**Background**

University laboratories and training centres teach mapping, navigation and light manipulation with ROS. They need an indoor mobile robot on four mecanum wheels, ready to drive, on which students can bolt their own scanners, cameras and small arms.

**Goals**

- Carry 10 kg, centred on the payload deck.
- Reach 0.7 m/s on a level floor and climb a 1 in 12 ramp, both fully loaded.
- Run for 2 hours with the computer busy.
- Let an operator stop the drives by hand without relying on software.
- Give access to the electronics by undoing no more than six screws.

**Constraints**

- Mass without payload: at most 6 kg, so that one person can lift it.
- Width: at most 360 mm.
- Payload deck: at most 150 mm above the floor.
- Clearance under the body: at least 25 mm, for cable covers.
- Battery: at most 100 Wh, for air travel.
- Charging: from a USB-C laptop supply, 20 V and 3 A.
- Payload fixings: M4 on a 20 mm grid, 1/4-20 tripod screws on the centre line, and four M3 on a 42 mm square for a scanner.
- Computer: the laboratories' 4 x 4 inch board, 102 mm square, M3 holes on 95 x 90.4 mm, 19 V, 15 W.
- Environment: dry rooms, hard floors.
- Volume: 400 a year.
- Cost aim: EUR 900 for parts and material.
- Maker: a small sheet-metal and electronics shop. Its tooling budget for the whole product is EUR 20,000.

---

**What 10 kg does to four rigid wheels**

I expect the robot to weigh about 5.4 kg, so 15.4 kg stands on the floor: 151 N, or 38 N a wheel. I leave out suspension to save parts. On an uneven floor two diagonal wheels can then carry nearly everything, 75 N each, and I size the wheel and its mounting for that.

On the 1 in 12 ramp the slope takes 12.5 N. I allow 5% of the weight, 7.5 N, for rolling. Each wheel of 50 mm radius needs 20 x 0.05 / 4 = 0.25 N m.

**Clearing the floor under a low deck**

The motors lie across the robot, one at each wheel. A 37 mm spur gearbox has its shaft 7 mm off centre. With the shaft low, the gearbox's underside is at 50 + 7 - 18.5 = 38.5 mm, which leaves room for a chassis floor at 33 mm. With the shaft high it would hang at 24.5 mm. An 80 mm wheel would put the gearbox at 28.5 mm; after the floor sheet and its screw heads, 25 mm remains with no gap at all. So the wheels are 100 mm.

The battery is the next question. Laid on top of the motors, its 20 mm would lift the deck from 133 to 153 mm, over the limit. Laid lengthwise, its 68 mm does not fit the 51 mm between the motors' tails. It goes crosswise on the floor between the axles. A tray above the motors carries the computer and the control board, and the deck's underside is at 130 mm.

**Two hours inside 100 Wh**

I estimate 31 W when driving with the computer busy, 0.8 W of it for the stop relays, so 2 hours takes 62 Wh. Cells of 2.6 Ah, three in series and two in parallel, give 58 Wh, which is too little. Four in parallel give 115 Wh, which is over the limit. Three in parallel give 11.1 V, 7.8 Ah and 86 Wh.

**Overhung wheels on bought gearmotors**

A 12 V, 50:1 gearmotor gives 0.4 N m continuously at 160 rpm and 2 N m stalled. That is 0.84 m/s, with 0.15 N m to spare on the ramp.

The wheel could run on its own axle with two bearings, and the width limit would allow it. That adds a housing, bearings and a shaft at four corners. The cost aim decides: the wheel hangs on the gearbox's output bush.

The price is bending. A mecanum wheel's contact point wanders 15 mm either side of its middle, so the lever to the bush is 51 mm. That gives 1.9 N m on a flat floor and 3.9 N m on two wheels. The 6 mm shaft, at the start of its flat, sees 75.5 x 47 / 19 = 190 MPa from the weight alone in the second case and half that in normal running.

A brass coupler with a 12 mm hexagon sits on the shaft, and an aluminium hub slides over it. One M4 screw through the wheel's bore holds the wheel.

Each motor's six M3 screws pass through the 1.9 mm chassis wall and a 3 mm aluminium rail behind it. One rail shape, turned over, serves both sides.

**A wheel that rolls as a true circle**

The rollers stand at 45 degrees. Nine of them need 22.5 mm each side of the middle to hand over without a gap; they have 23.3 mm. Eight would need 25.4 mm, and there the profile tapers to 11.9 mm across, leaving 0.4 mm of rubber on an 11 mm core. With nine, 1 mm remains at the ends and 3 mm in the middle.

Each roller is TPU moulded over a nylon core, with two flanged bronze bushes running on a ground stainless sleeve. An M3 stud and two locknuts clamp the sleeve between tabs on the wheel's side plates. The sleeve is 0.8 mm longer than the roller with its flanges, so clamping never stops the roller.

The side plates are 2.28 mm aluminium with nine tabs bent 45 degrees, in a right-hand and a left-hand version. A moulded nylon spacer holds them 45.4 mm apart, and six M5 bolts pull the stack onto the hub.

**Where the tooling money goes**

A moulded shell would look smoother, but its tools would take the budget for 400 sets a year. The shell is therefore laser-cut and folded: tub, nose, hood, two side panels and rear panel, in 1.5 and 1.9 mm 5052 aluminium, white powder-coated. This alloy takes a bend radius of one thickness, which 6061-T6 does not; 6061 is kept for the flat rails, the deck and the turned hubs. Seams stay open at 0.4 mm, so nothing is welded.

Moulds go to the pieces needed in number: 14,400 roller cores and treads and 1,600 spacers a year.

**The deck as lid and payload plate**

The deck is a 3 mm 6061 plate, about 67,400 mm2, or 0.55 kg. In steel of that gauge it would weigh 1.6 kg and put the robot over 6 kg.

It rests on four points, 180 x 160 mm apart. Taking 98 N in the middle of a strip that spans 180 mm and is 160 mm wide, 119 mm net across a row of holes, the stress is 4,410 / 184 = 24 MPa and the sag about half a millimetre.

The hood and all the light strips are fixed to the deck and come off with it.

**Boards, leads and the stop**

The power board sits on a shelf of the rear panel, beside the sockets it serves. It holds the 25 A fuse, the main switch, the USB-C charger and the computer's 19 V converter. The control board holds four motor bridges and two stop relays.

Letting out the latching power button shuts off all four bridges in hardware and releases both relays. Each relay has two changeover contacts, one a motor, which then part the motor from its bridge and short it. They are rated for 8 A; a motor takes 5.6 A at a start. The controller can keep the computer supplied while it shuts down, until a timer cuts it off after 30 s. The boards' circuits and the controller's firmware are still to be designed before the robot is ready to drive.

Motor leads rise through grommets in the ledges that carry the tray. No lead crosses a turning joint. A 40 mm fan draws air through the floor, and it leaves through slots in the rear panel.

**Building and opening it**

Rails, motors and couplers go into the tub first, then fan, ledges, battery and straps. The tray comes next with its boards on it, then the rear panel with its own, the nose and the side panels. The wheels are built on the bench and pushed on. The battery is plugged in last, then the cover goes on.

For service, four M4 screws free the cover and the lights unplug. Changing the battery also means lifting out the tray and undoing the straps, which I accept for the low deck.

**Check against the brief**

- Payload 10 kg: deck met, at 24 MPa, or 72 at a hole's edge, against 240 yield, and so are its front supports, which take 34 N each: 34 x 10.5 / 10.8 = 33 MPa, against 160. The gearbox bush is the drive's wearing part; its life and the shaft's fatigue are to be tested, once both are worked out for 75 N from the maker's data; if either falls short, the wheels need their own bearings.
- Speed 0.7 m/s: met by calculation. At 10 V and 0.1 N m the motors still turn at about 157 rpm, 0.82 m/s.
- Ramp: torque met with all four wheels gripping, 0.25 of 0.4 N m. On two wheels it is 0.5 N m, which the motors can give only for short spells. Grip is to be tested, and so is holding still, since there are no brakes. With the bridges merely shut off, the slope's 12.5 N would outweigh the 7.5 N of rolling resistance and only gear drag would be left to keep the robot from running down the ramp. So the power button, let out, also shorts all four motors through the relays' contacts, which close without power. With all four wheels gripping, the full 12.5 N, 0.16 N m a wheel, then turns them at about 16 rpm: the robot creeps at 0.08 m/s instead of running away, and must not be left standing on a ramp. This stays open, and needs holding brakes on the motors.
- Run time 2 h: 86 / 31 = 2.8 h on estimated power; to be tested.
- Hand stop: laid out in hardware, to be tested; it is a 16 mm button at the rear, not a separate emergency stop. At full speed on a full battery, about 200 rpm, the shorted motors brake with up to 2 N m a wheel, so the test must include a tall load. The load height that tips the robot must first be worked out, and the shorts given resistors if it is too low.
- Access: met, four screws of six.
- Mass: met so far, 5.40 of 6 kg calculated; the boards' circuits must fit in the rest.
- Width: met, 325.5 of 360 mm over the wheel bolts.
- Deck height: met, 133 of 150 mm, or 134 mm over the badge.
- Clearance: met, 31 mm under the screw heads for 25 asked.
- Battery: met, 86 of 100 Wh.
- Charging: the charger is laid out for 20 V and 3 A; to be tested.
- Payload fixings: met. The scanner's holes displace four M4 holes of the grid, 20 mm off both centre lines; moving its square 10 mm aft would make room for them. Six outer holes lie over the side panels' slope, with little room for a nut.
- Computer: met; the tray has its hole pattern and the power board its 19 V.
- Environment: dry rooms allow the open seams and vents; the treads' wear on hard floors is to be tested.
- Cost and tooling: not costed; parts, moulds and the hours for 400 robots a year must be priced before release. The folded shell, overhung wheels, bought motors and pieces shared between sides serve them.

design.py (build123d, millimetres) builds the pieces and their assembly, and ends with product, the parts list, where each made piece names the folder of its shop programs. Its other words: bodies: what moves as one, the first standing still; joins: how the copies of a body hold; joints: a tree, each at 0 in the pose drawn; holds_by: the pair that keeps a setting, or hand, or load; rolls: how it runs on the floor; cables: drawn only; order: each copy with the way it comes from, and how far; show: about six seconds of the product at work; along: threaded on before the wire is fixed; carries: the load of its use; yearly: how many are made in a year; spec: the ratings, loads, sizes and flows of such a product; drives: what moves each axis; tools: tool points with their payload. Part 1 of 2:

FILE: design.py
"""Indoor research robot on four mecanum wheels. The nose points to -y; +x is its left side."""
import math
from functools import cache

from build123d import *


# Sheet gauges; every bend has an inside radius of one thickness
SKIN_T, TUB_T, STAR_T, PLATE_T, BADGE_T, GUIDE_T = 1.52, 1.9, 2.28, 3.04, 1.21, 3
SEAM = 0.4
CLEAR_M3, CLEAR_M4, CLEAR_M5 = 3.4, 4.5, 5.5
CLINCH_M3, CLINCH_M4, STANDOFF_H = 4.2, 5.4, 8  # holes for self-clinching nuts and standoffs

# Running gear
WHEEL_R, WHEEL_W, HALF_TRACK, HALF_BASE = 50, 50, 135, 85
ROLLERS, ROLLER_CIRCLE_R, ROLLER_ANGLE, ROLLER_L = 9, 40.5, 45, 46.6
CORE_END_D, CORE_MID_D, CORE_BORE = 11, 13, 6.6
CRUSH_RIBS, CRUSH_RIB_R, CRUSH = 8, 0.6, 0.15  # ribs in each seat, and how far the bush flattens them
BUSH_BORE, BUSH_D, BUSH_L, BUSH_FLANGE_D, BUSH_FLANGE_T, END_PLAY = 5, 8, 4, 10, 1, 0.4  # the flange stops on the core and takes the roller's thrust
SLEEVE_D, SLEEVE_BORE, SLEEVE_EDGE = 4.96, 3.2, 0.2  # the bushes run on it, and the axle's nuts clamp both tabs against its ends
SLEEVE_L = ROLLER_L + 2 * (BUSH_FLANGE_T + END_PLAY)
AXLE_L, AXLE_THREAD_L, AXLE_THREAD, AXLE_BLANK = 63.6, 8, 3, 2.68  # the threads are rolled from the blank
TAB_OUT = SLEEVE_L / 2 + STAR_T  # from a roller's middle to a tab's outer face
TAB_ROOT, TAB_TIP, TAB_L, TAB_R, TAB_HOLE = (32.2, 44.3), (36, 45), 13, 4, 3.2
TOOTH_CORNER, NOTCH_R, NOTCH_BACK = (42.4, 2), 29.8, 9.5  # radial and tangential, from a roller's middle
BOLTS, BOLT_CIRCLE_R, BOLT_L = 6, 24, 55
SPACER_D, SPACER_BORE, SPACER_BOSS_D, SPACER_BOSS_H, SPACER_WALL, SPACER_RIB, DRAFT = 58, 18.1, 22, 2.1, 2.2, 1.6, 0.6
SPACER_L, SPACER_HOLE = WHEEL_W - 2 * STAR_T, 5.3
HUB_D, HUB_FLANGE_T, HUB_SPIGOT_D, HUB_L, HUB_WEB = 57, 6, 18, 27, 2
HUB_HEX, HUB_HEX_L, HUB_CHIP_L, HUB_PILOT = 12.05, 11, 14, 10  # 12 mm wheel hexagon of model cars
COUPLER_HEX, COUPLER_HEX_L, COUPLER_L, COUPLER_PILOT = 12, 11, 25.5, 9.95  # drawn bar to h11, never over size
COUPLER_BORE, COUPLER_BORE_L, SET_SCREWS_Z, LEAD_IN = 6.02, 13.9, (3, 8), 0.4  # the shaft's end stops on the bore's floor
GEARBOX_D, GEARBOX_L, CAN_D, MOTOR_L, ENCODER_L, SHAFT_OFFSET = 37, 24, 34.5, 70, 15, 7
SHAFT_D, SHAFT_FLAT, SHAFT_L, FLAT_L, BOSS_D, BOSS_H, MOTOR_RING_R = 6, 2.5, 22, 15, 12, 6, 15.5

# Tub and lower nose
WALL_X, FLOOR_Z, WALL_TOP, DECK_Z = 100.5, 33, 120, 130
FLOOR_FRONT, FLOOR_REAR, RAMP_ANGLE, TAIL_ANGLE, TAIL_END = -104, 157, 20, 70, 164
LIP_X, LIP_END, TAB_X, SEAM_Y, SEAM_STEP = 60, -132, 81, -85, ((-108, 70), (-85, 81))
POST_X, POSTS_Y, POST_W, PANEL_SCREW_Y = 90, (-50, 110), 18, 130
POST_R, NUT_ROOM = 8, 10  # the tabs' corners and the notches under the payload grid leave room for M4 nuts
WING_Y, WING_GAP = 162.5, 0.8  # the walls turn outward to close the rear wheel wells
REAR_WINDOW_Y, WINDOW_H, RELIEF = 137.5, 5.5, (2, 7)  # openings in the wall for the side panel's tongues
TONGUE_W, TONGUE_END, REAR_TONGUE, TONGUE_SCREWS = 40, 84, (141, 153.5), [(91, -12), (91, 12), (90, 147)]
NOSE_Y, NOSE_LEAN, NOSE_X, NOSE_FLARE, CHEEK_Y = -160, 5, 43, 20, -121
CHEEK_SCREWS, LEDGE_SCREWS, REAR_SCREWS = [(-92.5, 87.5), (-114.5, 62)], [(-33.5, 88), (-15.5, 86), (78, 88)], [(145.5, 89), (148, 68)]
LIP_SCREW, SPEAKER_SCREW = (30, -126), (40, -140)
RAIL_OUTLINE = [(-119, 52), (-106, 39), (112, 39), (112, 95), (-104, 95), (-119, 80)]
RAIL_WINDOW = (8, 62, 100, 26)  # y, z, length, height
INNER_X = WALL_X - TUB_T
MOTOR_X = INNER_X - PLATE_T
FLOOR_TOP = FLOOR_Z + TUB_T

# Hood, side panels, light guides
HOOD_TIP, HOOD_SLOPE, HOOD_FALL = (0, -163.5, 85), 35.5, 1 / 8
HOOD_EDGE, HOOD_CORNER_Y, HOOD_FLANGE, HOOD_SCREWS = [(54, -161), (107.5, -132)], -107, [(75, -74), (7, -83)], [(20, -90), (70, -80)]
HOOD_WASHER = (3.2, 7, 0.5)  # keeps the screws' tips below the top plate's face
SIDE_X, CREASE_Z, SKIRT_Z, FLANK_LEAN, WAIST_LEAN, SKIRT_LEAN = 135, 83, 54, 23, 7, 37
ARCH_FRONT, ARCH_REAR = (-65.5, 105), [(64, 107), (102, 107)]
LEG_MID, LEG_FRONT, LEG_BACK = (33.5, 27.7, 24.5), (137, 142, 145.5), (167.5, 164.5, 156.5)  # y at crease, skirt and foot
SIDE_TIP_Z, SIDE_TOP_FRONT, SIDE_TOP_REAR, SIDE_TAB, SLIT_W, SLIT_Z = 108.5, -76, 164, (118.5, 143.8), 1.5, 122
GUIDE_Z, GUIDE_FRONT_Y, GUIDE_START_X = DECK_Z - GUIDE_T, 23, 45
FRONT_GUIDE_INNER = [(119.5, -113.5), (104, -112), (97, -118), (GUIDE_START_X, -146)]
REAR_GUIDE_OUTLINE = [(109.5, GUIDE_FRONT_Y), (115.5, GUIDE_FRONT_Y), (126.5, 39.5), (126.5, 166.5), (73, 166.5), (50, 150.5), (50, 146), (109.5, 146)]
STRIP_W, STRIP_T, SHORT_STRIP_L, REAR_STRIP_L, REAR_STRIP_Y, TAIL_STRIP_X = 8, 2, 50, 120, 85, 74  # the LEDs shine sideways into the guides' inner edges

# Top plate
PLATE_OUTLINE = [(61, -125.5), (125.5, -86.5), (125.5, -40), (115, -26), (115, 23), (125.5, 40), (125.5, 165), (73.5, 165), (49, 149)]
PLATE_NOSE_Y, PLATE_TOP = -130, DECK_Z + PLATE_T
GRID, GRID_D, TRIPOD_D, TRIPOD_ROWS, SCANNER_D, SCANNER_SQUARE = 20, CLEAR_M4, 6.8, (-6, -4, 0, 5, 7), CLEAR_M3, 42
GRID_ROWS = {-6: range(-2, 3), -5: (-3, 3), **{row: range(-4, 5) for row in range(-4, 6)}, 6: range(-3, 4), 7: range(-2, 3)}
EDGE_COLUMN, EDGE_ROWS, HOOD_ROW, LAST_ROW, SLOT_X, SLOT_L = 6, (-4, -3, -2), -4, 7, 42.5, 9
KNOCKOUT_AT, KNOCKOUT_R, KNOCKOUT_BRIDGE, COUNTERSINK_D = (2 * GRID, 6 * GRID), 12.7, 10, 9  # two bridges of so many degrees
KNOCKOUT_SLIT = 1.2  # as wide as the smallest cutter
BADGE_AT, BADGE_W = (-101.5, 142), 26

# Rear panel
REAR_Y, REAR_KNEE_Z, REAR_LEAN, REAR_TOP, SHELF_Z, SHELF_FRONT, REAR_BEND_X = 165, 84, 30, 126.5, 54, 108, 93
FITTINGS_UP, USER_BUTTONS_X, USB_X, HDMI_X = 22, (34, 50), 6, -34
POWER_BUTTON_X, VENTS_X, VENT = 70, (-70, -79, -88), (26, 5)  # the driver reaches the power board's rear screws through these
LAMPS_UP, USB_PORT, HDMI_PORT, USB_SCREWS, HDMI_SCREWS, CHARGE_PORT = 38, (15, 17), (16.5, 7), 29, 27, (14, 8)  # takes the largest USB-C plug, 12.35 x 6.5
REAR_NOTCH, FITTING_PLAY = (13, 6), 0.4  # under the payload grid's last row; round buttons, lamps and antenna socket, before the powder coat
ANTENNA_X, ANTENNA_UP, KNUCKLE_OUT, WHIP_L, WHIP_LEAN, ANTENNA_D = -55, 33, 31, 84, 14, 9.6
SMA_THREAD, SMA_NUT_T, POWER_BUTTON_D, USER_BUTTON_D, LAMP_D = 6.35, 1.8, 16, 7, 5  # RP-SMA bulkhead, 1/4-36

# Battery, tray, boards and bought units
BATTERY, STRAP_X, STRAP_W, STRAP_FOOT, STRAP_SCREW_Y = (165, 68, 20), 68, 24, 52, 45
PAD_X, PAD_W, PAD_T, PAD_SQUEEZED = 60, 28, 6, 4
BATTERY_Z = FLOOR_TOP + PAD_SQUEEZED
LEDGE_Z, LEDGE_TOP, LEDGE_REAR, LEDGE_X, EAR_X, EAR_W, LEAD_SHELF = 77, 95, 86, 86, 69, 14, (81, 36)  # the battery lifts out between the ledges
TRAY_Z, TRAY_X, TRAY_FRONT, TRAY_REAR, TRAY_SCREW, TRAY_HOLE, BOARD_T = LEDGE_Z + SKIN_T, 80, -95, 105, (75.5, 69), 4, 1.6
COMPUTER_Y, COMPUTER_W, COMPUTER_HOLES = -41, 102, (95, 90.4)  # hole pattern of the 4 x 4 inch mini PC
COMPUTER_STANDOFF_H, PORTS_H, MEMORY_H, COOLER_H = 20, 16, 9.2, 16
CONTROL_Y, CONTROL_SIZE, CONTROL_HOLES = 62, (140, 80), (130, 70)
POWER_Y, POWER_SIZE, POWER_HOLES, POWER_POST = 136, (150, 53), (140, 35), (11, -10)  # a fifth post, behind the fuse and beside the battery's socket
BOARD_Z, POWER_Z, COMPUTER_Z = TRAY_Z + STANDOFF_H, SHELF_Z + STANDOFF_H, TRAY_Z + COMPUTER_STANDOFF_H
MOTOR_GROMMET, TRAY_GROMMET, GROMMET_T = (8, 5, 12, 1.8), (14, 10, 18, 2), 1.5  # hole, bore, across and thickness of the flanges
MOTOR_GROMMET_X, MOTOR_LEADS_Y, TRAY_GROMMET_AT = 86.5, (43, 56), (10, 16)
FAN_Y, FAN_S, FAN_T, FAN_P, FAN_BORE, FAN_HUB, FAN_BLADES = -62, 40, 10, 32, 37.4, 21, 7
SPEAKER = (68, 15, 10)
SOCKETS = {"motor": (12.6, 7.4, 17), "power": (10.2, 5.2, 18), "computer": (6.7, 7.4, 17), "outlet": (7.9, 8.5, 16.5), "small": (5.9, 4.5, 8),
           "2": (7.4, 5.8, 10), "3": (9.9, 5.8, 10), "5": (14.9, 5.8, 10), "6": (17.4, 5.8, 10)}
MOTOR_SOCKET_X, MOTOR_SOCKETS_Y, LIGHT_SOCKETS_X, SMALL_SOCKETS_Y, REAR_SOCKETS_Y, PANEL_SOCKET_X, ETHERNET_X = 57, (38, 58), (24, 38), 28, 96, 16, 42
FEED_X, LINK_X, POWER_SOCKETS_Y, BUTTON_SOCKET_X = -28, -13, 121, 56
FRONT_SOCKETS_Y, OUTLETS_X, COMPUTER_FEED_X, THERMISTOR_SOCKET = 116, (-39, -49), -60, (-15, 113.5)  # the first outlet lies under a knock-out, the second feeds the USB hub
BATTERY_SOCKET, XT60, XT60_GRIP = (20, 122), (16, 8, 16), 8  # behind the tray, open from above
XT30_LEGS, XT60_LEGS, VH_LEGS, RJ45_LEGS = (5, 1.8), (7.2, 4.5), (3.96, 1.7), [(11.05, 11.43, 3.25), (14.1, 15.5, 1.63)]  # (behind the board's edge,) span, hole
PORTS = {"Ethernet": (-20, 11.7, 8), "USB": (-42, 12, 4.5), "HDMI": (-64, 14, 4.5)}  # y, width, height
PLUG_L, PLUG_NOSE, PORT_Z, DC_PORT_Y = 14, 8, BOARD_Z + 8, -20
PLUG_GRIP = 0.06  # by which a plug spreads its socket's springs
STOP_RELAY, STOP_RELAY_AT = (12.7, 29, 15.7), (28, 52)

UP, DOWN, FORE, AFT = Vector(0, 0, 1), Vector(0, 0, -1), Vector(0, -1, 0), Vector(0, 1, 0)
SIDES = (1, -1)
BOTTOM, TOP = (Align.CENTER, Align.CENTER, Align.MIN), (Align.CENTER, Align.CENTER, Align.MAX)


def sin(angle):
    return math.sin(math.radians(angle))


def cos(angle):
    return math.cos(math.radians(angle))


def tan(angle):
    return math.tan(math.radians(angle))


def x_at(x):
    return Plane.YZ.offset(x)


def y_at(y):
    return Plane.ZX.offset(y)


def z_at(z):
    return Plane.XY.offset(z)


def meet(*planes):
    """The corner that three planes share."""
    (a, p), (b, q), (c, r) = [(plane.z_dir, plane.z_dir.dot(plane.origin)) for plane in planes]
    return (b.cross(c) * p + c.cross(a) * q + a.cross(b) * r) / a.dot(b.cross(c))


def over(plane, x, y):
    return meet(plane, x_at(x), y_at(y))


def beside(plane, y, z):
    return meet(plane, y_at(y), z_at(z))


def toward(a, b, distance):
    return a + (b - a).normalized() * distance


def flip(point, side=-1):
    """A point or corner on the other side of the robot."""
    if isinstance(point, tuple) and len(point) == 2:
        return flip(point[0], side), point[1]
    point = Vector(point)
    return Vector(side * point.X, point.Y, point.Z)


def both(corners):
    return [*corners, *(flip(c) for c in reversed(corners))]


def grid(size, y):
    return [(i * size[0] / 2, y + j * size[1] / 2) for i in SIDES for j in SIDES]


POWER_POSTS = [*grid(POWER_HOLES, POWER_Y), (POWER_POST[0], POWER_Y + POWER_POST[1])]

# The outer faces of the shell, left side; their normals point outward, except the floor's, which points up
RAMP = Plane((0, FLOOR_FRONT, FLOOR_Z), (1, 0, 0), (0, -sin(RAMP_ANGLE), -cos(RAMP_ANGLE)))
TAIL = Plane((0, FLOOR_REAR, FLOOR_Z), (1, 0, 0), (0, sin(TAIL_ANGLE), -cos(TAIL_ANGLE)))
WALL, FLOOR = x_at(WALL_X), z_at(FLOOR_Z)
CHIN = over(RAMP, NOSE_X, NOSE_Y)
NOSE = Plane(CHIN, (1, 0, 0), (0, -cos(NOSE_LEAN), sin(NOSE_LEAN)))
SWEEP = Plane(CHIN, z_dir=(over(RAMP, WALL_X, CHEEK_Y) - CHIN).cross(NOSE.y_dir + NOSE.x_dir * tan(NOSE_FLARE)))
HOOD = Plane(HOOD_TIP, z_dir=(HOOD_FALL, -tan(HOOD_SLOPE), 1))
FLANK = Plane((SIDE_X, 0, CREASE_Z), (0, 1, 0), (cos(FLANK_LEAN), 0, sin(FLANK_LEAN)))
WAIST = Plane((SIDE_X, 0, CREASE_Z), (0, 1, 0), (cos(WAIST_LEAN), 0, -sin(WAIST_LEAN)))
SKIRT = Plane(beside(WAIST, 0, SKIRT_Z), (0, 1, 0), (cos(SKIRT_LEAN), 0, -sin(SKIRT_LEAN)))
CONSOLE = Plane((0, REAR_Y, REAR_KNEE_Z), (-1, 0, 0), (0, cos(REAR_LEAN), sin(REAR_LEAN)))


def console(x, up, out=0):
    return CONSOLE.from_local_coords((-x, up, out))


class Leaf:
    """One flat of a folded sheet. corners: points of one face, or (point, radius); inward: the side on which the metal lies;
    holes: (centre, diameter); windows: (centre, length, width, corner radius, direction of the length)."""

    def __init__(self, inward, corners, holes=(), windows=()):
        corners = [(Vector(c[0]), c[1]) if isinstance(c, tuple) and len(c) == 2 else (Vector(c), 0) for c in corners]
        normal = sum((a[0].cross(b[0]) for a, b in zip(corners, corners[1:] + corners[:1])), Vector()).normalized()
        if normal.dot(Vector(inward)) < 0:
            corners, normal = corners[::-1], -normal
        self.corners, self.holes, self.windows = corners, list(holes), list(windows)
        self.plane = Plane(corners[0][0], z_dir=normal)
        self.setback = {}

    def mirrored(self):
        return Leaf(flip(self.plane.z_dir), [flip(c) for c in self.corners], [flip(h) for h in self.holes],
                    [(flip(at), *size, flip(way)) for at, *size, way in self.windows])

    def edges(self):
        return [(i, (i + 1) % len(self.corners)) for i in range(len(self.corners))]

    def local(self, point):
        point = self.plane.to_local_coords(Vector(point))
        return Vector(point.X, point.Y)

    def sketch(self):
        """The flat between its bends, in its own plane's coordinates."""
        points = [self.local(c + self.setback.get(i, Vector())) for i, (c, _) in enumerate(self.corners)]
        with BuildSketch() as flat:
            Polygon(*points, align=None)
            for radius in sorted({r for _, r in self.corners} - {0}):
                rounded = [point for point, (_, r) in zip(points, self.corners) if r == radius]
                fillet([v for v in flat.vertices() if any((Vector(v) - point).length < 1e-4 for point in rounded)], radius)
            for d in sorted({d for _, d in self.holes}):
                with Locations(*(self.local(at) for at, size in self.holes if size == d)):
                    Circle(d / 2, mode=Mode.SUBTRACT)
            for at, length, width, radius, way in self.windows:
                along = self.local(Vector(at) + Vector(way)) - self.local(at)
                with Locations(Location(self.local(at), math.degrees(math.atan2(along.Y, along.X)))):
                    if 2 * radius < width:
                        RectangleRounded(length, width, radius, mode=Mode.SUBTRACT)
                    else:
                        SlotOverall(length, width, mode=Mode.SUBTRACT)
        return flat.sketch


class Bend:
    """The fold along an edge that two leaves share; a positive angle turns toward the metal's side."""

    def __init__(self, parent, edge, child, child_edge, t):
        self.parent, self.child, self.t = parent, child, t
        a, b = (parent.corners[i][0] for i in edge)
        self.along, self.length, self.normal = (b - a).normalized(), (b - a).length, parent.plane.z_dir
        self.out, on = self.along.cross(self.normal), self.along.cross(child.plane.z_dir)
        self.angle = math.degrees(math.atan2(on.dot(self.normal), on.dot(self.out)))
        radius = 2 * t if self.angle > 0 else -t
        setback = radius * tan(self.angle / 2)
        parent.setback.update({i: self.out * -setback for i in edge})
        child.setback.update({i: on * setback for i in child_edge})
        self.start = a - self.out * setback
        self.axis = Axis(self.start + self.normal * radius, self.along * -math.copysign(1, self.angle))

    def section(self):
        with BuildSketch(Plane(self.start, self.along, self.out)) as section:
            Rectangle(self.length, self.t, align=(Align.MIN, Align.MIN))
        return section.sketch


class Sheet:
    """Leaves of one thickness, bent wherever two of them share an edge. The first leaf stays flat."""

    def __init__(self, t, leaves):
        self.t, self.leaves, self.bends = t, leaves, []
        for k, child in enumerate(leaves):
            for parent in leaves[:k]:
                for edge in parent.edges():
                    for other in child.edges():
                        if all((parent.corners[i][0] - child.corners[j][0]).length < 1e-4 for i, j in zip(edge, other[::-1])):
                            self.bends.append(Bend(parent, edge, child, other, t))


def fold(sheet):
    with BuildPart() as part:
        for leaf in sheet.leaves:
            extrude(leaf.plane * leaf.sketch(), amount=sheet.t, dir=leaf.plane.z_dir)
        for bend in sheet.bends:
            revolve(bend.section(), bend.axis, abs(bend.angle))
    return part.part


def motor_holes():
    """y, z and diameter of the holes for both gearmotors of one side: 37 mm gearbox face, six M3 on 31."""
    ring = [(y + MOTOR_RING_R * cos(a), WHEEL_R + SHAFT_OFFSET + MOTOR_RING_R * sin(a), CLEAR_M3) for y in (-HALF_BASE, HALF_BASE) for a in range(0, 360, 60)]
    return ring + [(y, WHEEL_R, BOSS_D + 0.3) for y in (-HALF_BASE, HALF_BASE)]


def tub_sheet():
    def wall(y, z, radius=0):
        return Vector(WALL_X, y, z), radius

    lip = RAMP.offset(-TUB_T)
    lip_root, tail_root = meet(lip, FLOOR, x_at(LIP_X)), Vector(WALL_X - 5, FLOOR_REAR, FLOOR_Z)
    window, lintel, relief_y = TONGUE_W / 2 + 1, FLOOR_Z + WINDOW_H, lip_root.Y + 3
    slit_y, slit_z = REAR_WINDOW_Y + RELIEF[0], FLOOR_Z + RELIEF[1]
    wing_foot, (waist, flank) = over(TAIL, WALL_X, WING_Y), (plane.offset(-SKIN_T - WING_GAP) for plane in (WAIST, FLANK))
    tabs = [(POSTS_Y[0], DECK_Z - SKIN_T, CLINCH_M4), (POSTS_Y[1], DECK_Z, CLINCH_M4), (PANEL_SCREW_Y, GUIDE_Z - SKIN_T, CLINCH_M3)]
    floor_side = [(LIP_X, relief_y), (LIP_X + 2, relief_y), (LIP_X + 2, FLOOR_FRONT), (WALL_X, FLOOR_FRONT), (WALL_X, -window), (WALL_X - 5, -window),
                  (WALL_X - 5, window), (WALL_X, window), (WALL_X, REAR_WINDOW_Y), (WALL_X - 5, REAR_WINDOW_Y)]
    screws = [(s * x, y) for s in SIDES for x, y in [*TONGUE_SCREWS, (STRAP_X, -STRAP_SCREW_Y), (STRAP_X, STRAP_SCREW_Y)]] + grid((FAN_P, FAN_P), FAN_Y)
    grille = [((0, FAN_Y + y, FLOOR_Z), length, 3.5, 2, (1, 0, 0)) for y, length in ((-15, 18), (-9, 30), (-3, 36), (3, 36), (9, 30), (15, 18))]
    floor = Leaf(UP, both([lip_root, *((x, y, FLOOR_Z) for x, y in floor_side), tail_root]), [((x, y, FLOOR_Z), CLEAR_M3) for x, y in screws], grille)
    top = [wall(y + s * POST_W / 2, height) for y, z, _ in reversed(tabs) for s, height in ((1, WALL_TOP), (1, z), (-1, z), (-1, WALL_TOP))]
    side = Leaf((-1, 0, 0), [
        wall(FLOOR_FRONT, FLOOR_Z), wall(-window, FLOOR_Z), wall(-window, lintel), wall(window, lintel), wall(window, FLOOR_Z),
        wall(REAR_WINDOW_Y, FLOOR_Z), wall(REAR_WINDOW_Y, slit_z), wall(slit_y, slit_z), wall(slit_y, lintel), meet(TAIL, WALL, z_at(lintel)),
        wing_foot, wall(WING_Y, WALL_TOP), *top,
        wall(SEAM_Y, WALL_TOP, 1), wall(*SEAM_STEP[1]), wall(*SEAM_STEP[0]), wall(SEAM_STEP[0][0], FLOOR_Z + 6)],
        [((WALL_X, y, z), d) for y, z, d in motor_holes() + [(*at, CLEAR_M3) for at in LEDGE_SCREWS + REAR_SCREWS]])
    flanges = [Leaf(DOWN, [(WALL_X, y - POST_W / 2, z), (WALL_X, y + POST_W / 2, z), ((TAB_X, y + POST_W / 2, z), POST_R), ((TAB_X, y - POST_W / 2, z), POST_R)],
                    [((POST_X, y, z), d)]) for y, z, d in tabs]
    lip_end = over(RAMP, LIP_X, LIP_END) - RAMP.z_dir * TUB_T
    front = Leaf(UP, both([lip_root, (lip_end, 3)]), [(over(RAMP, s * LIP_SCREW[0], LIP_SCREW[1]), CLINCH_M3) for s in SIDES])
    tail = Leaf(UP, both([tail_root, over(TAIL, INNER_X - SEAM, FLOOR_REAR + 2.5), (over(TAIL, INNER_X - SEAM, TAIL_END), 1)]))
    wing = Leaf(AFT, [wing_foot, (beside(waist, WING_Y, SKIRT_Z + 1), 2), (meet(waist, flank, y_at(WING_Y)), 2), (beside(flank, WING_Y, WALL_TOP), 2), wall(WING_Y, WALL_TOP)])
    return Sheet(TUB_T, [floor, front, tail, side, side.mirrored(), *flanges, *(f.mirrored() for f in flanges), wing, wing.mirrored()])


def make_tub():
    return fold(tub_sheet())


def nose_sheet():
    under_hood, under_guide = HOOD.offset(-SKIN_T - SEAM), HOOD.offset(-SKIN_T - GUIDE_T - SEAM)
    top, cheek_top, cheek_foot = meet(NOSE, SWEEP, under_guide), meet(SWEEP, WALL, under_guide), meet(SWEEP, WALL, RAMP)
    foot, root, step = toward(CHIN, top, 3), CHIN - Vector(1.6, 0, 0), x_at(GUIDE_START_X - 1)
    half = [root, foot, top, meet(NOSE, step, under_guide), meet(NOSE, step, under_hood)]
    middle = Leaf(AFT, [*half, meet(NOSE, x_at(0), under_hood), *(flip(c) for c in reversed(half))])
    sweep = Leaf(AFT, [foot, toward(CHIN, cheek_foot, 1.6), cheek_foot, cheek_top, top])
    (step_y, step_z), (_, seam_z) = SEAM_STEP
    cheek = Leaf((-1, 0, 0), [cheek_foot, over(RAMP, WALL_X, step_y - SEAM), (WALL_X, step_y - SEAM, step_z + SEAM), (WALL_X, SEAM_Y - SEAM, seam_z + SEAM),
                              (WALL_X, SEAM_Y - SEAM, WALL_TOP), meet(WALL, under_guide, z_at(WALL_TOP)), cheek_top],
                 [((WALL_X, y, z), CLEAR_M3) for y, z in CHEEK_SCREWS])
    inside, inside_wall = SWEEP.offset(-TUB_T - SEAM), x_at(INNER_X - SEAM)
    screws = [(over(RAMP, s * x, y), CLEAR_M3) for s in SIDES for x, y in (LIP_SCREW, SPEAKER_SCREW)]
    sound = [(over(RAMP, 6 * k, SPEAKER_SCREW[1]), 3) for k in range(-4, 5)]
    ramp = Leaf(UP, both([root, meet(RAMP, inside, y_at(NOSE_Y + 5)), (meet(RAMP, inside, inside_wall), 3), (meet(RAMP, inside_wall, y_at(FLOOR_FRONT - 1)), 1)]), screws + sound)
    return Sheet(TUB_T, [middle, sweep, sweep.mirrored(), cheek, cheek.mirrored(), ramp])


def make_lower_nose():
    return fold(nose_sheet())


def hood_sheet():
    deck = z_at(DECK_Z)
    outer, inner = (meet(HOOD, deck, x_at(x)) for x, _ in HOOD_FLANGE)
    facet = Leaf(DOWN, [HOOD_TIP, *((over(HOOD, *at), 2) for at in HOOD_EDGE), (meet(HOOD, FLANK, y_at(HOOD_CORNER_Y)), 2),
                        (meet(HOOD, FLANK, z_at(DECK_Z - 0.7)), 0.5), outer, inner, meet(HOOD, x_at(0), z_at(DECK_Z - 2))])
    notches = [((k * GRID, HOOD_ROW * GRID + NUT_ROOM / 2, DECK_Z), 2 * NUT_ROOM, NUT_ROOM, NUT_ROOM, AFT) for k in (1, 2, 3)]
    flange = Leaf(DOWN, [inner, outer, *(((x, y, DECK_Z), 2) for x, y in HOOD_FLANGE)], [((x, y, DECK_Z), CLEAR_M3) for x, y in HOOD_SCREWS], notches)
    return Sheet(SKIN_T, [facet, facet.mirrored(), flange, flange.mirrored()])


def make_hood():
    return fold(hood_sheet())


def side_sheet(side):
    def flank(y, z, radius=0):
        return beside(FLANK, y, z), radius

    under_hood, edge_z, (tab_a, tab_b) = HOOD.offset(-SKIN_T - SEAM), GUIDE_Z - 0.1, SIDE_TAB
    top_front, top_rear = flank(SIDE_TOP_FRONT, DECK_Z), flank(GUIDE_FRONT_Y - SEAM, DECK_Z)
    leaves = [Leaf((-1, 0, 0), [
        (meet(FLANK, under_hood, z_at(SIDE_TIP_Z)), 1), flank(*ARCH_FRONT, 2), flank(-LEG_MID[0], CREASE_Z), flank(LEG_MID[0], CREASE_Z),
        *(flank(*at, 2) for at in ARCH_REAR), flank(LEG_FRONT[0], CREASE_Z), flank(LEG_BACK[0], CREASE_Z), flank(SIDE_TOP_REAR, edge_z, 1),
        flank(tab_b + SLIT_W, edge_z), flank(tab_b + SLIT_W, SLIT_Z), flank(tab_b, SLIT_Z), flank(tab_b, GUIDE_Z),
        flank(tab_a, GUIDE_Z), flank(tab_a, SLIT_Z), flank(tab_a - SLIT_W, SLIT_Z), flank(tab_a - SLIT_W, edge_z),
        flank(GUIDE_FRONT_Y - SEAM, edge_z), top_rear, top_front, meet(FLANK, under_hood, z_at(DECK_Z - 2.5))])]
    for front, back in (([-y for y in LEG_MID], LEG_MID), (LEG_FRONT, LEG_BACK)):
        rows = [[beside(plane, ys[k], z) for ys in (front, back)] for k, (plane, z) in enumerate(((WAIST, CREASE_Z), (WAIST, SKIRT_Z), (SKIRT, FLOOR_TOP)))]
        leaves += [Leaf((-1, 0, 0), [*upper, *reversed(lower)]) for upper, lower in zip(rows, rows[1:])]
    neck, post_y, half = WALL_X + 1.5, POSTS_Y[0], POST_W / 2
    for foot, (front, back) in (((-LEG_MID[2], LEG_MID[2]), (-TONGUE_W / 2, TONGUE_W / 2)), ((LEG_FRONT[2], LEG_BACK[2]), REAR_TONGUE)):
        tongue = [(neck, back, 0), (TONGUE_END, back, 3), (TONGUE_END, front, 3), (neck, front, 0)]
        leaves.append(Leaf(UP, [*(beside(SKIRT, y, FLOOR_TOP) for y in foot), *(((x, y, FLOOR_TOP), r) for x, y, r in tongue)],
                           [((x, y, FLOOR_TOP), CLINCH_M3) for x, y in TONGUE_SCREWS if front < y < back]))
    flange = [(neck, GUIDE_FRONT_Y - SEAM, 2), (neck, post_y + half, 1), (TAB_X, post_y + half, POST_R), (TAB_X, post_y - half, POST_R), (neck, post_y - half, 1), (neck, SIDE_TOP_FRONT, 2)]
    tab = [(neck + 3, tab_b, 0), (neck, PANEL_SCREW_Y + half, 0), (TAB_X, PANEL_SCREW_Y + half, POST_R), (TAB_X, PANEL_SCREW_Y - half, POST_R), (neck, PANEL_SCREW_Y - half, 0), (neck + 3, tab_a, 0)]
    leaves += [
        Leaf(DOWN, [top_front, top_rear, *(((x, y, DECK_Z), r) for x, y, r in flange)], [((POST_X, post_y, DECK_Z), CLEAR_M4)]),
        Leaf(DOWN, [flank(tab_a, GUIDE_Z), flank(tab_b, GUIDE_Z), *(((x, y, GUIDE_Z), r) for x, y, r in tab)], [((POST_X, PANEL_SCREW_Y, GUIDE_Z), CLEAR_M4)])]
    return Sheet(SKIN_T, leaves if side > 0 else [leaf.mirrored() for leaf in leaves])


def make_left_panel():
    return fold(side_sheet(1))


def make_right_panel():
    return fold(side_sheet(-1))


def rear_sheet():
    across, up = (1, 0, 0), CONSOLE.y_dir
    shelf_root, knee = Vector(REAR_BEND_X, REAR_Y, SHELF_Z), Vector(REAR_BEND_X, REAR_Y, REAR_KNEE_Z)
    ear_low, ear_high = Vector(INNER_X, REAR_Y, SHELF_Z + 5), Vector(INNER_X, REAR_Y, REAR_KNEE_Z - 4)
    back = Leaf(FORE, both([shelf_root, ear_low, ear_high, knee]),
                windows=[((0, REAR_Y, POWER_Z + BOARD_T + 1.6), *CHARGE_PORT, 1, across), *(((s * x, REAR_Y, 70), 14, 3, 2, UP) for s in SIDES for x in range(20, 70, 7))])
    ear = Leaf((-1, 0, 0), [ear_low, ear_high, ((INNER_X, 153, 96), 2), ((INNER_X, 139, 96), 3), ((INNER_X, 139, ear_low.Z), 3)], [((INNER_X, y, z), CLINCH_M3) for y, z in REAR_SCREWS])
    shelf = Leaf(UP, both([shelf_root, ((REAR_BEND_X, SHELF_FRONT, SHELF_Z), 3)]), [((x, y, SHELF_Z), CLINCH_M3) for x, y in POWER_POSTS])
    fittings = [(ANTENNA_X, ANTENNA_UP, SMA_THREAD), (POWER_BUTTON_X, FITTINGS_UP, POWER_BUTTON_D), *((x, FITTINGS_UP, USER_BUTTON_D) for x in USER_BUTTONS_X), *((x, LAMPS_UP, LAMP_D) for x in USER_BUTTONS_X)]
    holes = [(console(x, high), d + FITTING_PLAY) for x, high, d in fittings]
    holes += [(console(x + s * span / 2, FITTINGS_UP), CLEAR_M3) for x, span in ((USB_X, USB_SCREWS), (HDMI_X, HDMI_SCREWS)) for s in SIDES]
    notches = [(meet(CONSOLE, x_at(k * GRID), z_at(REAR_TOP)), REAR_NOTCH[0], 2 * REAR_NOTCH[1], 2, across) for k in GRID_ROWS[LAST_ROW]]
    ports = [(console(USB_X, FITTINGS_UP), *USB_PORT, 1, across), (console(HDMI_X, FITTINGS_UP), *HDMI_PORT, 1, across), *((console(x, FITTINGS_UP), *VENT, 3, up) for x in VENTS_X)]
    face = Leaf(FORE, both([knee, console(INNER_X - SEAM, 5), (meet(CONSOLE, x_at(INNER_X - SEAM), z_at(REAR_TOP)), 2)]), holes, ports + notches)
    return Sheet(SKIN_T, [back, face, ear, ear.mirrored(), shelf])


def make_rear_panel():
    return fold(rear_sheet())


TRAY_HOLES = [(TRAY_SCREW[0], s * TRAY_SCREW[1]) for s in (-1, 1)]
COMPUTER_POSTS, CONTROL_POSTS = grid(COMPUTER_HOLES, COMPUTER_Y), grid(CONTROL_HOLES, CONTROL_Y)


def ledge_sheet(side):
    near, far, (lead_x, lead_y) = TRAY_SCREW[1] - EAR_W / 2, TRAY_SCREW[1] + EAR_W / 2, LEAD_SHELF
    front, rear, hole = Vector(MOTOR_X, -far, LEDGE_Z), Vector(MOTOR_X, LEDGE_REAR, LEDGE_Z), MOTOR_GROMMET[0]
    edge = [(LEDGE_X, LEDGE_REAR), (LEDGE_X, far), (EAR_X, far), (EAR_X, near), (lead_x, near), (lead_x, lead_y), (LEDGE_X, lead_y), (LEDGE_X, -near), (EAR_X, -near), (EAR_X, -far)]
    notches = [((MOTOR_GROMMET_X - hole / 2, y, LEDGE_Z), 2 * hole, hole, hole, (1, 0, 0)) for y in MOTOR_LEADS_Y]
    shelf = Leaf(UP, [front, rear, *(((x, y, LEDGE_Z), 1.5) for x, y in edge)], [((x, y, LEDGE_Z), CLINCH_M3) for x, y in TRAY_HOLES], notches)
    flange = Leaf((-1, 0, 0), [front, rear, *(((MOTOR_X, y, LEDGE_TOP), 3) for y in (LEDGE_REAR, -far))], [((MOTOR_X, y, z), CLINCH_M3) for y, z in LEDGE_SCREWS])
    return Sheet(SKIN_T, [leaf if side > 0 else leaf.mirrored() for leaf in (shelf, flange)])


def make_left_ledge():
    return fold(ledge_sheet(1))


def make_right_ledge():
    return fold(ledge_sheet(-1))


def tray_blank():
    """Lifts out between the tub's tabs with both boards on it."""
    with BuildSketch() as blank:
        with Locations((0, (TRAY_FRONT + TRAY_REAR) / 2)):
            RectangleRounded(2 * TRAY_X, TRAY_REAR - TRAY_FRONT, 4)
        with Locations((0, COMPUTER_Y)):
            RectangleRounded(70, 66, 8, mode=Mode.SUBTRACT)  # the fan's air
        for d, places in ((CLINCH_M3, COMPUTER_POSTS + CONTROL_POSTS), (TRAY_HOLE, [(s * x, y) for s in SIDES for x, y in TRAY_HOLES]), (TRAY_GROMMET[0], [(s * TRAY_GROMMET_AT[0], TRAY_GROMMET_AT[1]) for s in SIDES])):
            with Locations(*places):
                Circle(d / 2, mode=Mode.SUBTRACT)
    return blank.sketch


def make_tray():
    with BuildPart() as tray:
        extrude(tray_blank(), amount=SKIN_T)
    return tray.part


def strap_sheet():
    top, leg = PAD_SQUEEZED + BATTERY[2], BATTERY[1] / 2 + 1.5

    def rung(y, z, radius=0):
        return [((s * STRAP_W / 2, y, z), radius) for s in SIDES]

    stop = BATTERY[0] / 2 + 0.5 - STRAP_X
    root = [(stop, -15, top), (stop, 15, top)]
    leaves = [Leaf(UP, [*rung(-leg, top)[::-1], (STRAP_W / 2, -20, top), *root, (STRAP_W / 2, 20, top), *rung(leg, top)])]
    for s in SIDES:
        leaves += [Leaf((0, s, 0), rung(s * leg, top) + rung(s * leg, 0)[::-1]),
                   Leaf(UP, rung(s * leg, 0) + rung(s * STRAP_FOOT, 0, 3)[::-1], [((0, s * STRAP_SCREW_Y, 0), CLINCH_M3)])]
    return Sheet(SKIN_T, [*leaves, Leaf((1, 0, 0), [*root, *(((stop, y, top - 13), 3) for y in (15, -15))])])


def make_battery_strap():
    return fold(strap_sheet())


def star_sheet(hand):
    """A wheel's side plate, outer face on z = 0; each tab stands square to its roller's axle."""
    bend = (TAB_OUT - WHEEL_W / 2 * cos(ROLLER_ANGLE)) / sin(ROLLER_ANGLE)
    eye = (WHEEL_W / 2 - TAB_OUT * cos(ROLLER_ANGLE)) / sin(ROLLER_ANGLE)
    corners, tabs = [], []
    for k in range(ROLLERS):
        def place(radial, tangential, up_tab=0):
            point = Vector(radial, -hand * (tangential + up_tab * cos(ROLLER_ANGLE)), up_tab * sin(ROLLER_ANGLE))
            return point.rotate(Axis.Z, -hand * k * 360 / ROLLERS)

        inner, outer = (place(r, bend) for r in TAB_ROOT)
        corners += [place(*TOOTH_CORNER), outer, inner, (place(TAB_ROOT[0], NOTCH_BACK), 1), (place(NOTCH_R, NOTCH_BACK), 1)]
        tabs.append(Leaf(UP, [inner, outer, *((place(r, bend, TAB_L), TAB_R) for r in reversed(TAB_TIP))], [(place(ROLLER_CIRCLE_R, bend, eye), TAB_HOLE)]))
    bolts = [(Vector(BOLT_CIRCLE_R, 0, 0).rotate(Axis.Z, k * 360 / BOLTS), CLEAR_M5) for k in range(BOLTS)]
    return Sheet(STAR_T, [Leaf(UP, corners, [((0, 0, 0), SPACER_BOSS_D + 0.25), *bolts]), *tabs])


def make_right_hand_plate():
    return fold(star_sheet(1))


def make_left_hand_plate():
    return fold(star_sheet(-1))


def payload_holes():
    """x, y and diameter of the holes of the payload grid; once coated, they clear M4, a 1/4-20 tripod screw and the scanner's M3."""
    places = [(column, row) for row, columns in GRID_ROWS.items() for column in columns] + [(s * EDGE_COLUMN, row) for s in SIDES for row in EDGE_ROWS]
    taken = [(s, j) for s in SIDES for j in SIDES] + [(2 * s, 0) for s in SIDES]
    holes = [(i * GRID, j * GRID, TRIPOD_D if i == 0 and j in TRIPOD_ROWS else GRID_D) for i, j in places if (i, j) not in taken]
    return holes + [(x, y, SCANNER_D) for x, y in grid((SCANNER_SQUARE, SCANNER_SQUARE), 0)]


POSTS = [(s * POST_X, y) for s in SIDES for y in POSTS_Y]
HOOD_HOLES = [(s * x, y) for s in SIDES for x, y in HOOD_SCREWS]
KNOCKOUTS = [(s * KNOCKOUT_AT[0], KNOCKOUT_AT[1]) for s in SIDES]


def top_plate_blank():
    with BuildSketch() as blank:
        Polygon((0, PLATE_NOSE_Y), *PLATE_OUTLINE, *((-x, y) for x, y in reversed(PLATE_OUTLINE)), align=None)
        fillet(blank.vertices(), 2)
        for d in (GRID_D, TRIPOD_D, SCANNER_D):
            with Locations(*((x, y) for x, y, size in payload_holes() if size == d)):
                Circle(d / 2, mode=Mode.SUBTRACT)
        with Locations((SLOT_X, 0), (-SLOT_X, 0)):
            SlotOverall(SLOT_L, GRID_D, mode=Mode.SUBTRACT)
    return blank.sketch


def make_top_plate():
    with BuildPart() as plate:
        extrude(top_plate_blank(), amount=PLATE_T)
        with BuildSketch():
            for centre in KNOCKOUTS:
                for start in (0, 180):
                    SlotArc(Edge.make_circle(KNOCKOUT_R, Plane(centre), start + KNOCKOUT_BRIDGE / 2, start + 180 - KNOCKOUT_BRIDGE / 2), KNOCKOUT_SLIT)
        extrude(amount=PLATE_T, mode=Mode.SUBTRACT)
        with Locations(*((x, y, PLATE_T) for x, y in POSTS)):
            CounterSinkHole(CLEAR_M4 / 2, COUNTERSINK_D / 2, counter_sink_angle=90)
        with Locations(*((x, y, PLATE_T) for x, y in HOOD_HOLES)):
            Hole(3 / 2)
    return plate.part


def make_badge():
    with BuildPart() as badge:
        with BuildSketch():
            RectangleRounded(BADGE_W, BADGE_W, 1)
        extrude(amount=BADGE_T)
    return badge.part


def rail_blank():
    with BuildSketch() as blank:
        Polygon(*RAIL_OUTLINE, align=None)
        fillet(blank.vertices(), 3)
        for y, z, d in motor_holes() + [(*at, CLEAR_M3) for at in LEDGE_SCREWS]:
            with Locations((y, z)):
                Circle(d / 2, mode=Mode.SUBTRACT)
        with Locations(RAIL_WINDOW[:2]):
            RectangleRounded(*RAIL_WINDOW[2:], 8, mode=Mode.SUBTRACT)
    return blank.sketch


def make_motor_rail():
    with BuildPart() as rail:
        extrude(rail_blank(), amount=PLATE_T)
        with Locations(*((y, z, PLATE_T) for y, z in CHEEK_SCREWS)):
            Hole(3 / 2)
    return rail.part


GUIDE_PLANE = HOOD.offset(-SKIN_T - GUIDE_T)


def front_guide_blank():
    edge = [over(HOOD, *at) for at in HOOD_EDGE]
    start = Vector(HOOD_TIP) + (edge[0] - Vector(HOOD_TIP)) * (GUIDE_START_X / edge[0].X)
    corners = [GUIDE_PLANE.to_local_coords(p) for p in [start, *edge, *(over(HOOD, *at) for at in FRONT_GUIDE_INNER)]]
    with BuildSketch() as blank:
        Polygon(*((p.X, p.Y) for p in corners), align=None)
        fillet(blank.vertices(), 1)
    return blank.sketch


def make_front_light_guide():
    with BuildPart() as guide:
        extrude(front_guide_blank(), amount=GUIDE_T, dir=UP)
    return guide.part


def rear_guide_blank():
    with BuildSketch() as blank:
        Polygon(*REAR_GUIDE_OUTLINE, align=None)
        fillet(blank.vertices(), 2)
    return blank.sketch


def make_rear_light_guide():
    with BuildPart() as guide:
        extrude(rear_guide_blank(), amount=GUIDE_T, dir=UP)
    return guide.part


def pad_blank():
    with BuildSketch() as blank:
        RectangleRounded(PAD_W, BATTERY[1] - 4, 4)
    return blank.sketch


def make_battery_pad():
    with BuildPart() as pad:
        extrude(pad_blank(), amount=PAD_T)
    return pad.part


def spacer_pocket():
    """One of the six hollows between the screw bosses, at the spacer's end face."""
    shrink = SPACER_L / 2 * tan(DRAFT)
    with BuildSketch() as pocket:
        Circle(SPACER_D / 2 - shrink - SPACER_WALL)
        Circle(SPACER_BOSS_D / 2 + 0.2, mode=Mode.SUBTRACT)
        Polygon((0, 0), (SPACER_D, 0), (SPACER_D * cos(360 / BOLTS), SPACER_D * sin(360 / BOLTS)), align=None, mode=Mode.INTERSECT)
        with PolarLocations(BOLT_CIRCLE_R, BOLTS):
            Circle(SPACER_HOLE / 2 + shrink + SPACER_RIB, mode=Mode.SUBTRACT)
            Rectangle(SPACER_D / 2, SPACER_RIB, mode=Mode.SUBTRACT)
        fillet(pocket.vertices(), 1)
    return pocket.sketch


def make_wheel_spacer():
    half, end = SPACER_L / 2, SPACER_L / 2 + SPACER_BOSS_H
    with BuildPart() as pocket:
        extrude(Plane.XY.offset(half) * spacer_pocket(), amount=SPACER_WALL / 2 - half, taper=DRAFT)
        fillet(pocket.faces().sort_by(Axis.Z)[0].edges(), 0.6)
    with BuildPart() as spacer:
        with BuildSketch(Plane.XZ):
            Polygon((SPACER_BORE / 2, 0), (SPACER_D / 2, 0), (SPACER_D / 2 - half * tan(DRAFT), half), (SPACER_BOSS_D / 2, half),
                    (SPACER_BOSS_D / 2, end), (SPACER_BORE / 2 + end * tan(DRAFT), end), align=None)
        revolve(axis=Axis.Z)
        with PolarLocations(0, BOLTS):
            add(pocket.part, mode=Mode.SUBTRACT)
        with PolarLocations(BOLT_CIRCLE_R, BOLTS):
            Cone(SPACER_HOLE / 2, SPACER_HOLE / 2 + half * tan(DRAFT), half, align=BOTTOM, mode=Mode.SUBTRACT)
        mirror(about=Plane.XY)
    return spacer.part

def make_wheel_hub():
    """The flange's inner face lies on z = 0, the spigot points outward."""
    c, floor, spigot = LEAD_IN, HUB_L - HUB_WEB, HUB_SPIGOT_D / 2
    with BuildPart() as hub:
        with BuildSketch(Plane.XZ):
            Polygon((HUB_HEX / 2 + c, 0), (HUB_D / 2 - c, 0), (HUB_D / 2, c), (HUB_D / 2, HUB_FLANGE_T - c), (HUB_D / 2 - c, HUB_FLANGE_T),
                    (spigot, HUB_FLANGE_T), (spigot, HUB_L - c), (spigot - c, HUB_L), (CLEAR_M4 / 2, HUB_L), (CLEAR_M4 / 2, floor),
                    (HUB_PILOT / 2, floor), (HUB_PILOT / 2, HUB_CHIP_L + 1), (HUB_HEX / 2, HUB_CHIP_L), (HUB_HEX / 2, c), align=None)
        revolve(axis=Axis.Z)
        with BuildSketch():
            RegularPolygon(HUB_HEX / 2 + 0.001, 6, major_radius=False)
        extrude(amount=HUB_HEX_L, mode=Mode.SUBTRACT)
        with Locations((0, 0, HUB_FLANGE_T)), PolarLocations(BOLT_CIRCLE_R, BOLTS):
            Hole(5 / 2)
    return hub.part


def make_coupler():
    c, corner = LEAD_IN, COUPLER_HEX / 2 / cos(30)
    with BuildPart() as coupler:
        with BuildSketch():
            RegularPolygon(COUPLER_HEX / 2, 6, major_radius=False)
        extrude(amount=COUPLER_L)
        with BuildSketch(Plane.XZ):
            Polygon((COUPLER_BORE / 2 + c, 0), (corner + 1, 0), (corner + 1, COUPLER_HEX_L - 1.8), (COUPLER_HEX / 2 + 0.1, COUPLER_HEX_L), (COUPLER_PILOT / 2, COUPLER_HEX_L),
                    (COUPLER_PILOT / 2, COUPLER_L - c), (COUPLER_PILOT / 2 - c, COUPLER_L), (2, COUPLER_L), (2, COUPLER_BORE_L + (COUPLER_BORE / 2 - 2) / tan(59)),
                    (COUPLER_BORE / 2, COUPLER_BORE_L), (COUPLER_BORE / 2, c), align=None)
        revolve(axis=Axis.Z, mode=Mode.INTERSECT)
        with BuildSketch(Plane.ZX), Locations(*((z, 0) for z in SET_SCREWS_Z)):
            Circle(3 / 2)
        extrude(amount=COUPLER_HEX, mode=Mode.SUBTRACT)
    return coupler.part


def roller_profile():
    """(radius, z) along a roller whose nine copies make a true circle of the wheel's radius."""
    def point(turn):
        z = ROLLER_CIRCLE_R * cos(ROLLER_ANGLE) ** 2 / sin(ROLLER_ANGLE) * tan(turn) + WHEEL_R * sin(ROLLER_ANGLE) * sin(turn)
        return math.hypot(cos(ROLLER_ANGLE) * tan(turn), 1) * (WHEEL_R * cos(turn) - ROLLER_CIRCLE_R), z

    end = min((point(k / 100) for k in range(3000)), key=lambda p: abs(p[1] - ROLLER_L / 2))[0]
    return [(end, -ROLLER_L / 2), point(0), (end, ROLLER_L / 2)]


def make_roller_tread():
    crown = roller_profile()
    with BuildPart() as tread:
        with BuildSketch(Plane.XZ):
            with BuildLine():
                ThreePointArc(*crown)
                Polyline(crown[2], (CORE_END_D / 2, ROLLER_L / 2), (CORE_MID_D / 2, 0), (CORE_END_D / 2, -ROLLER_L / 2), crown[0])
            make_face()
        revolve(axis=Axis.Z)
    return tread.part


def make_roller_core():
    end, seat = ROLLER_L / 2, ROLLER_L / 2 - BUSH_L - 0.3
    with BuildPart() as core:
        with BuildSketch(Plane.XZ):
            Polygon((CORE_BORE / 2, 0), (CORE_MID_D / 2, 0), (CORE_END_D / 2, end), (BUSH_D / 2 + 0.25, end), (BUSH_D / 2, end - 0.7),
                    (BUSH_D / 2, seat), (CORE_BORE / 2 + seat * tan(1), seat), align=None)
        revolve(axis=Axis.Z)
        with Locations((0, 0, seat)), PolarLocations(BUSH_D / 2 - CRUSH + CRUSH_RIB_R, CRUSH_RIBS):
            Cylinder(CRUSH_RIB_R, end - seat - 0.8, align=BOTTOM)
        mirror(about=Plane.XY)
    return core.part


def make_roller_sleeve():
    with BuildPart() as sleeve:
        Cylinder(SLEEVE_D / 2, SLEEVE_L)
        chamfer(sleeve.edges().filter_by(GeomType.CIRCLE), SLEEVE_EDGE)
        Hole(SLEEVE_BORE / 2)
    return sleeve.part


def make_roller_axle():
    """A stud, threaded at both ends."""
    end, run_out = AXLE_L / 2, AXLE_L / 2 - AXLE_THREAD_L
    with BuildPart() as axle:
        with BuildSketch(Plane.XZ):
            Polygon((0, 0), (AXLE_BLANK / 2, 0), (AXLE_BLANK / 2, run_out - 0.1), (AXLE_THREAD / 2, run_out), (AXLE_THREAD / 2, end - 0.3), (AXLE_THREAD / 2 - 0.3, end), (0, end), align=None)
        revolve(axis=Axis.Z)
        mirror(about=Plane.XY)
    return axle.part


def board(size, holes, legs, posts=()):
    """legs: x, y, span, diameter and angle of each pair of large holes for a socket."""
    with BuildPart() as bare:
        with BuildSketch():
            RectangleRounded(*size, 2)
            with Locations(*grid(holes, 0), *posts):
                Circle(3.2 / 2, mode=Mode.SUBTRACT)
            for x, y, span, d, angle in legs:
                with Locations(Location((x, y), angle)), GridLocations(span, 1, 2, 1):
                    Circle(d / 2, mode=Mode.SUBTRACT)
        extrude(amount=BOARD_T)
    return bare.part


def make_control_board():
    ethernet = [(ETHERNET_X, CONTROL_SIZE[1] / 2 - back, span, d, 0) for back, span, d in RJ45_LEGS]
    return board(CONTROL_SIZE, CONTROL_HOLES, [(FEED_X, REAR_SOCKETS_Y - CONTROL_Y, *XT30_LEGS, 0), *ethernet])


def make_power_board():
    outlets = [(x, FRONT_SOCKETS_Y - POWER_Y, *VH_LEGS, 0) for x in OUTLETS_X]
    return board(POWER_SIZE, POWER_HOLES, [(FEED_X, POWER_SOCKETS_Y - POWER_Y, *XT30_LEGS, 0), (BATTERY_SOCKET[0], BATTERY_SOCKET[1] - POWER_Y, *XT60_LEGS, 90), *outlets], [POWER_POST])


# Standard parts
BUTTON_HEADS = {3: (5.7, 1.65, 2), 4: (7.6, 2.2, 2.5), 5: (9.5, 2.75, 3)}  # ISO 7380: across, high, key


@cache
def make_button_screw(d, length):
    across, high, key = BUTTON_HEADS[d]
    with BuildPart() as screw:
        with BuildSketch(Plane.XZ):
            with BuildLine():
                Polyline((0.65 * key, high), (0, high), (0, -length), (0.38 * d, -length), (d / 2, 0.12 * d - length), (d / 2, 0), (across / 2, 0), (across / 2, 0.15 * high))
                RadiusArc((across / 2, 0.15 * high), (0.65 * key, high), -0.6 * across)
            make_face()
        revolve(axis=Axis.Z)
        with BuildSketch(Plane.XY.offset(high)):
            RegularPolygon(key / 2, 6, major_radius=False)
        extrude(amount=-0.65 * high, mode=Mode.SUBTRACT)
    return screw.part


def make_countersunk_screw(length):
    with BuildPart() as screw:
        with BuildSketch(Plane.XZ):
            Polygon((0, 0), (0, -length), (1.6, -length), (2, 0.4 - length), (2, -2.48), (4.48, 0), align=None)
        revolve(axis=Axis.Z)
        with BuildSketch():
            RegularPolygon(2.5 / 2, 6, major_radius=False)
        extrude(amount=-1.5, mode=Mode.SUBTRACT)
    return screw.part


def make_set_screw():
    with BuildPart() as screw:
        Cylinder(1.5, 3, align=TOP)
        chamfer(screw.edges().sort_by(Axis.Z)[0], 0.35)
        with BuildSketch():
            RegularPolygon(1.5 / 2, 6, major_radius=False)
        extrude(amount=-1.2, mode=Mode.SUBTRACT)
    return screw.part


def make_locknut():
    with BuildPart() as nut:
        with BuildSketch():
            RegularPolygon(5.5 / 2, 6, major_radius=False)
        extrude(amount=2.4)
        Cylinder(2.6, 4, align=BOTTOM)
        chamfer(nut.edges().group_by(Axis.Z)[-1], 0.4)
        Hole(1.5)
    return nut.part


@cache
def ring(bore, d, length):
    with BuildPart() as part:
        Cylinder(d / 2, length, align=BOTTOM)
        Hole(bore / 2)
    return part.part


def make_bush():
    """The flange stands on z = 0."""
    with BuildPart() as bush:
        Cylinder(BUSH_FLANGE_D / 2, BUSH_FLANGE_T, align=BOTTOM)
        Cylinder(BUSH_D / 2, BUSH_L, align=TOP)
        Hole(BUSH_BORE / 2)
        chamfer(bush.edges().group_by(Axis.Z)[0] + bush.edges().group_by(Axis.Z)[-1], 0.3)
    return bush.part


@cache
def make_clinch_nut(d):
    shank, across, high = {3: (CLINCH_M3, 6.3, 1.5), 4: (CLINCH_M4, 7.9, 2)}[d]
    with BuildPart() as nut:
        Cylinder(across / 2, high, align=BOTTOM)
        Cylinder(shank / 2, 0.9, align=TOP)
        Hole(d / 2)
    return nut.part


def make_grommet(hole, bore, d, flange):
    """The panel's upper face is z = 0."""
    with BuildPart() as grommet:
        with Locations((0, 0, flange / 2), (0, 0, -GROMMET_T - flange / 2)):
            Cylinder(d / 2, flange)
        fillet(grommet.edges(), 0.4 * flange)
        Cylinder(hole / 2, GROMMET_T, align=TOP)
        Hole(bore / 2)
        fillet(grommet.edges().filter_by(GeomType.CIRCLE).filter_by(lambda e: abs(e.radius - bore / 2) < 0.01), 0.2 * flange)
    return grommet.part


# Bought units
MOTOR_THREADS = [(MOTOR_RING_R * cos(a), MOTOR_RING_R * sin(a) - SHAFT_OFFSET) for a in range(0, 360, 60)]


def make_gearmotor():
    """The gearbox's face lies on z = 0, the shaft's axis is z."""
    with BuildPart() as motor:
        with Locations((0, -SHAFT_OFFSET)):
            Cylinder(GEARBOX_D / 2, GEARBOX_L, align=TOP)
            Cylinder(CAN_D / 2, MOTOR_L - ENCODER_L - 2, align=TOP)
            Cylinder(CAN_D / 2 - 1, MOTOR_L - ENCODER_L, align=TOP)  # brush cap
            with Locations((0, 0, ENCODER_L - MOTOR_L)):
                Cylinder(CAN_D / 2, ENCODER_L, align=TOP)  # encoder cap
        fillet(motor.edges().sort_by(Axis.Z)[0], 2)
        Cylinder(BOSS_D / 2, BOSS_H, align=BOTTOM)  # output bearing
        Cylinder(SHAFT_D / 2 + 0.03, 2 * BOSS_H, mode=Mode.SUBTRACT)
        with Locations(*MOTOR_THREADS):
            Cylinder(1.5, 4, align=TOP, mode=Mode.SUBTRACT)
    return motor.part


def make_motor_shaft():
    with BuildPart() as shaft:
        with Locations((0, 0, SHAFT_L)):
            Cylinder(SHAFT_D / 2, SHAFT_L + BOSS_H - 0.1, align=TOP)
        chamfer(shaft.edges().sort_by(Axis.Z)[-1], 0.4)
        with Locations((0, SHAFT_FLAT + 1, SHAFT_L)):
            Box(SHAFT_D, 2, FLAT_L, align=TOP, mode=Mode.SUBTRACT)
    return shaft.part


def make_battery():
    with BuildPart() as pack:
        Box(*BATTERY, align=BOTTOM)
        fillet(pack.edges().filter_by(Axis.Y), BATTERY[2] / 2 - 1)
    return pack.part


def make_computer():
    """The cooler is on top; the sockets, memory and storage hang below."""
    edge, port_z = COMPUTER_W / 2, PORT_Z - COMPUTER_Z
    with BuildPart() as computer:
        with BuildSketch():
            RectangleRounded(COMPUTER_W, COMPUTER_W, 3)
            with GridLocations(*COMPUTER_HOLES, 2, 2):
                Circle(3.2 / 2, mode=Mode.SUBTRACT)
        extrude(amount=BOARD_T)
        with Locations((-4, -8, BOARD_T)):
            Cylinder(31, COOLER_H, align=BOTTOM)  # blower
            with Locations((0, 0, COOLER_H)):
                Cylinder(20, 6, align=TOP, mode=Mode.SUBTRACT)
            with Locations((0, 0, COOLER_H - 6)):
                Cylinder(11, 5, align=BOTTOM)
        with Locations((-4, 30, BOARD_T)):
            Box(60, 34, COOLER_H, align=BOTTOM)  # heat sink
        with Locations((-4, 40, BOARD_T + COOLER_H / 2)), GridLocations(5, 1, 11, 1):
            Box(3, 14, COOLER_H - 4, mode=Mode.SUBTRACT)
        with Locations((-2, -18, 0), (-2, 18, 0)):
            Box(68, 32, MEMORY_H, align=TOP)  # memory and storage
        for y, width, height in PORTS.values():
            with Locations((edge - 8, y - COMPUTER_Y)):
                Box(16, width + 4, PORTS_H, align=TOP)
            with Locations((edge, y - COMPUTER_Y, port_z)):
                Box(2 * PLUG_NOSE, width, height, mode=Mode.SUBTRACT)
        with Locations((7 - edge, DC_PORT_Y - COMPUTER_Y)):
            Box(14, 9, 11, align=TOP)
        with Locations((-edge, DC_PORT_Y - COMPUTER_Y, port_z)):
            Cylinder(5.5 / 2, 2 * PLUG_NOSE, rotation=(0, 90, 0), mode=Mode.SUBTRACT)
    return computer.part


def make_plug(width, height):
    with BuildPart() as plug:
        Box(width + 3, height + 3, PLUG_L, align=BOTTOM)
        fillet(plug.edges().filter_by(Axis.Z), 1.5)
        Box(width, height + PLUG_GRIP, PLUG_NOSE, align=TOP)
    return plug.part


def make_dc_plug():
    with BuildPart() as plug:
        Cylinder(4.5, PLUG_L, align=BOTTOM)
        Cylinder(5.5 / 2, PLUG_NOSE, align=TOP)
    return plug.part


@cache
def make_connector(kind):
    """An upright board socket with its keyed plug in it."""
    length, width, height = SOCKETS[kind]
    with BuildPart() as connector:
        Box(length, width, 0.6 * height, align=BOTTOM)
        Box(length - 1, width - 1.2, height, align=BOTTOM)
        with Locations((0, width / 2 - 0.3, 0.4 * height)):
            Box(3, 1.6, 0.5 * height, align=BOTTOM)  # key and latch
    return connector.part


def make_stop_relay():
    """Two changeover contacts, one for each motor of its side."""
    with BuildPart() as relay:
        Box(*STOP_RELAY, align=BOTTOM)
        chamfer(relay.edges().group_by(Axis.Z)[-1], 0.5)
    return relay.part
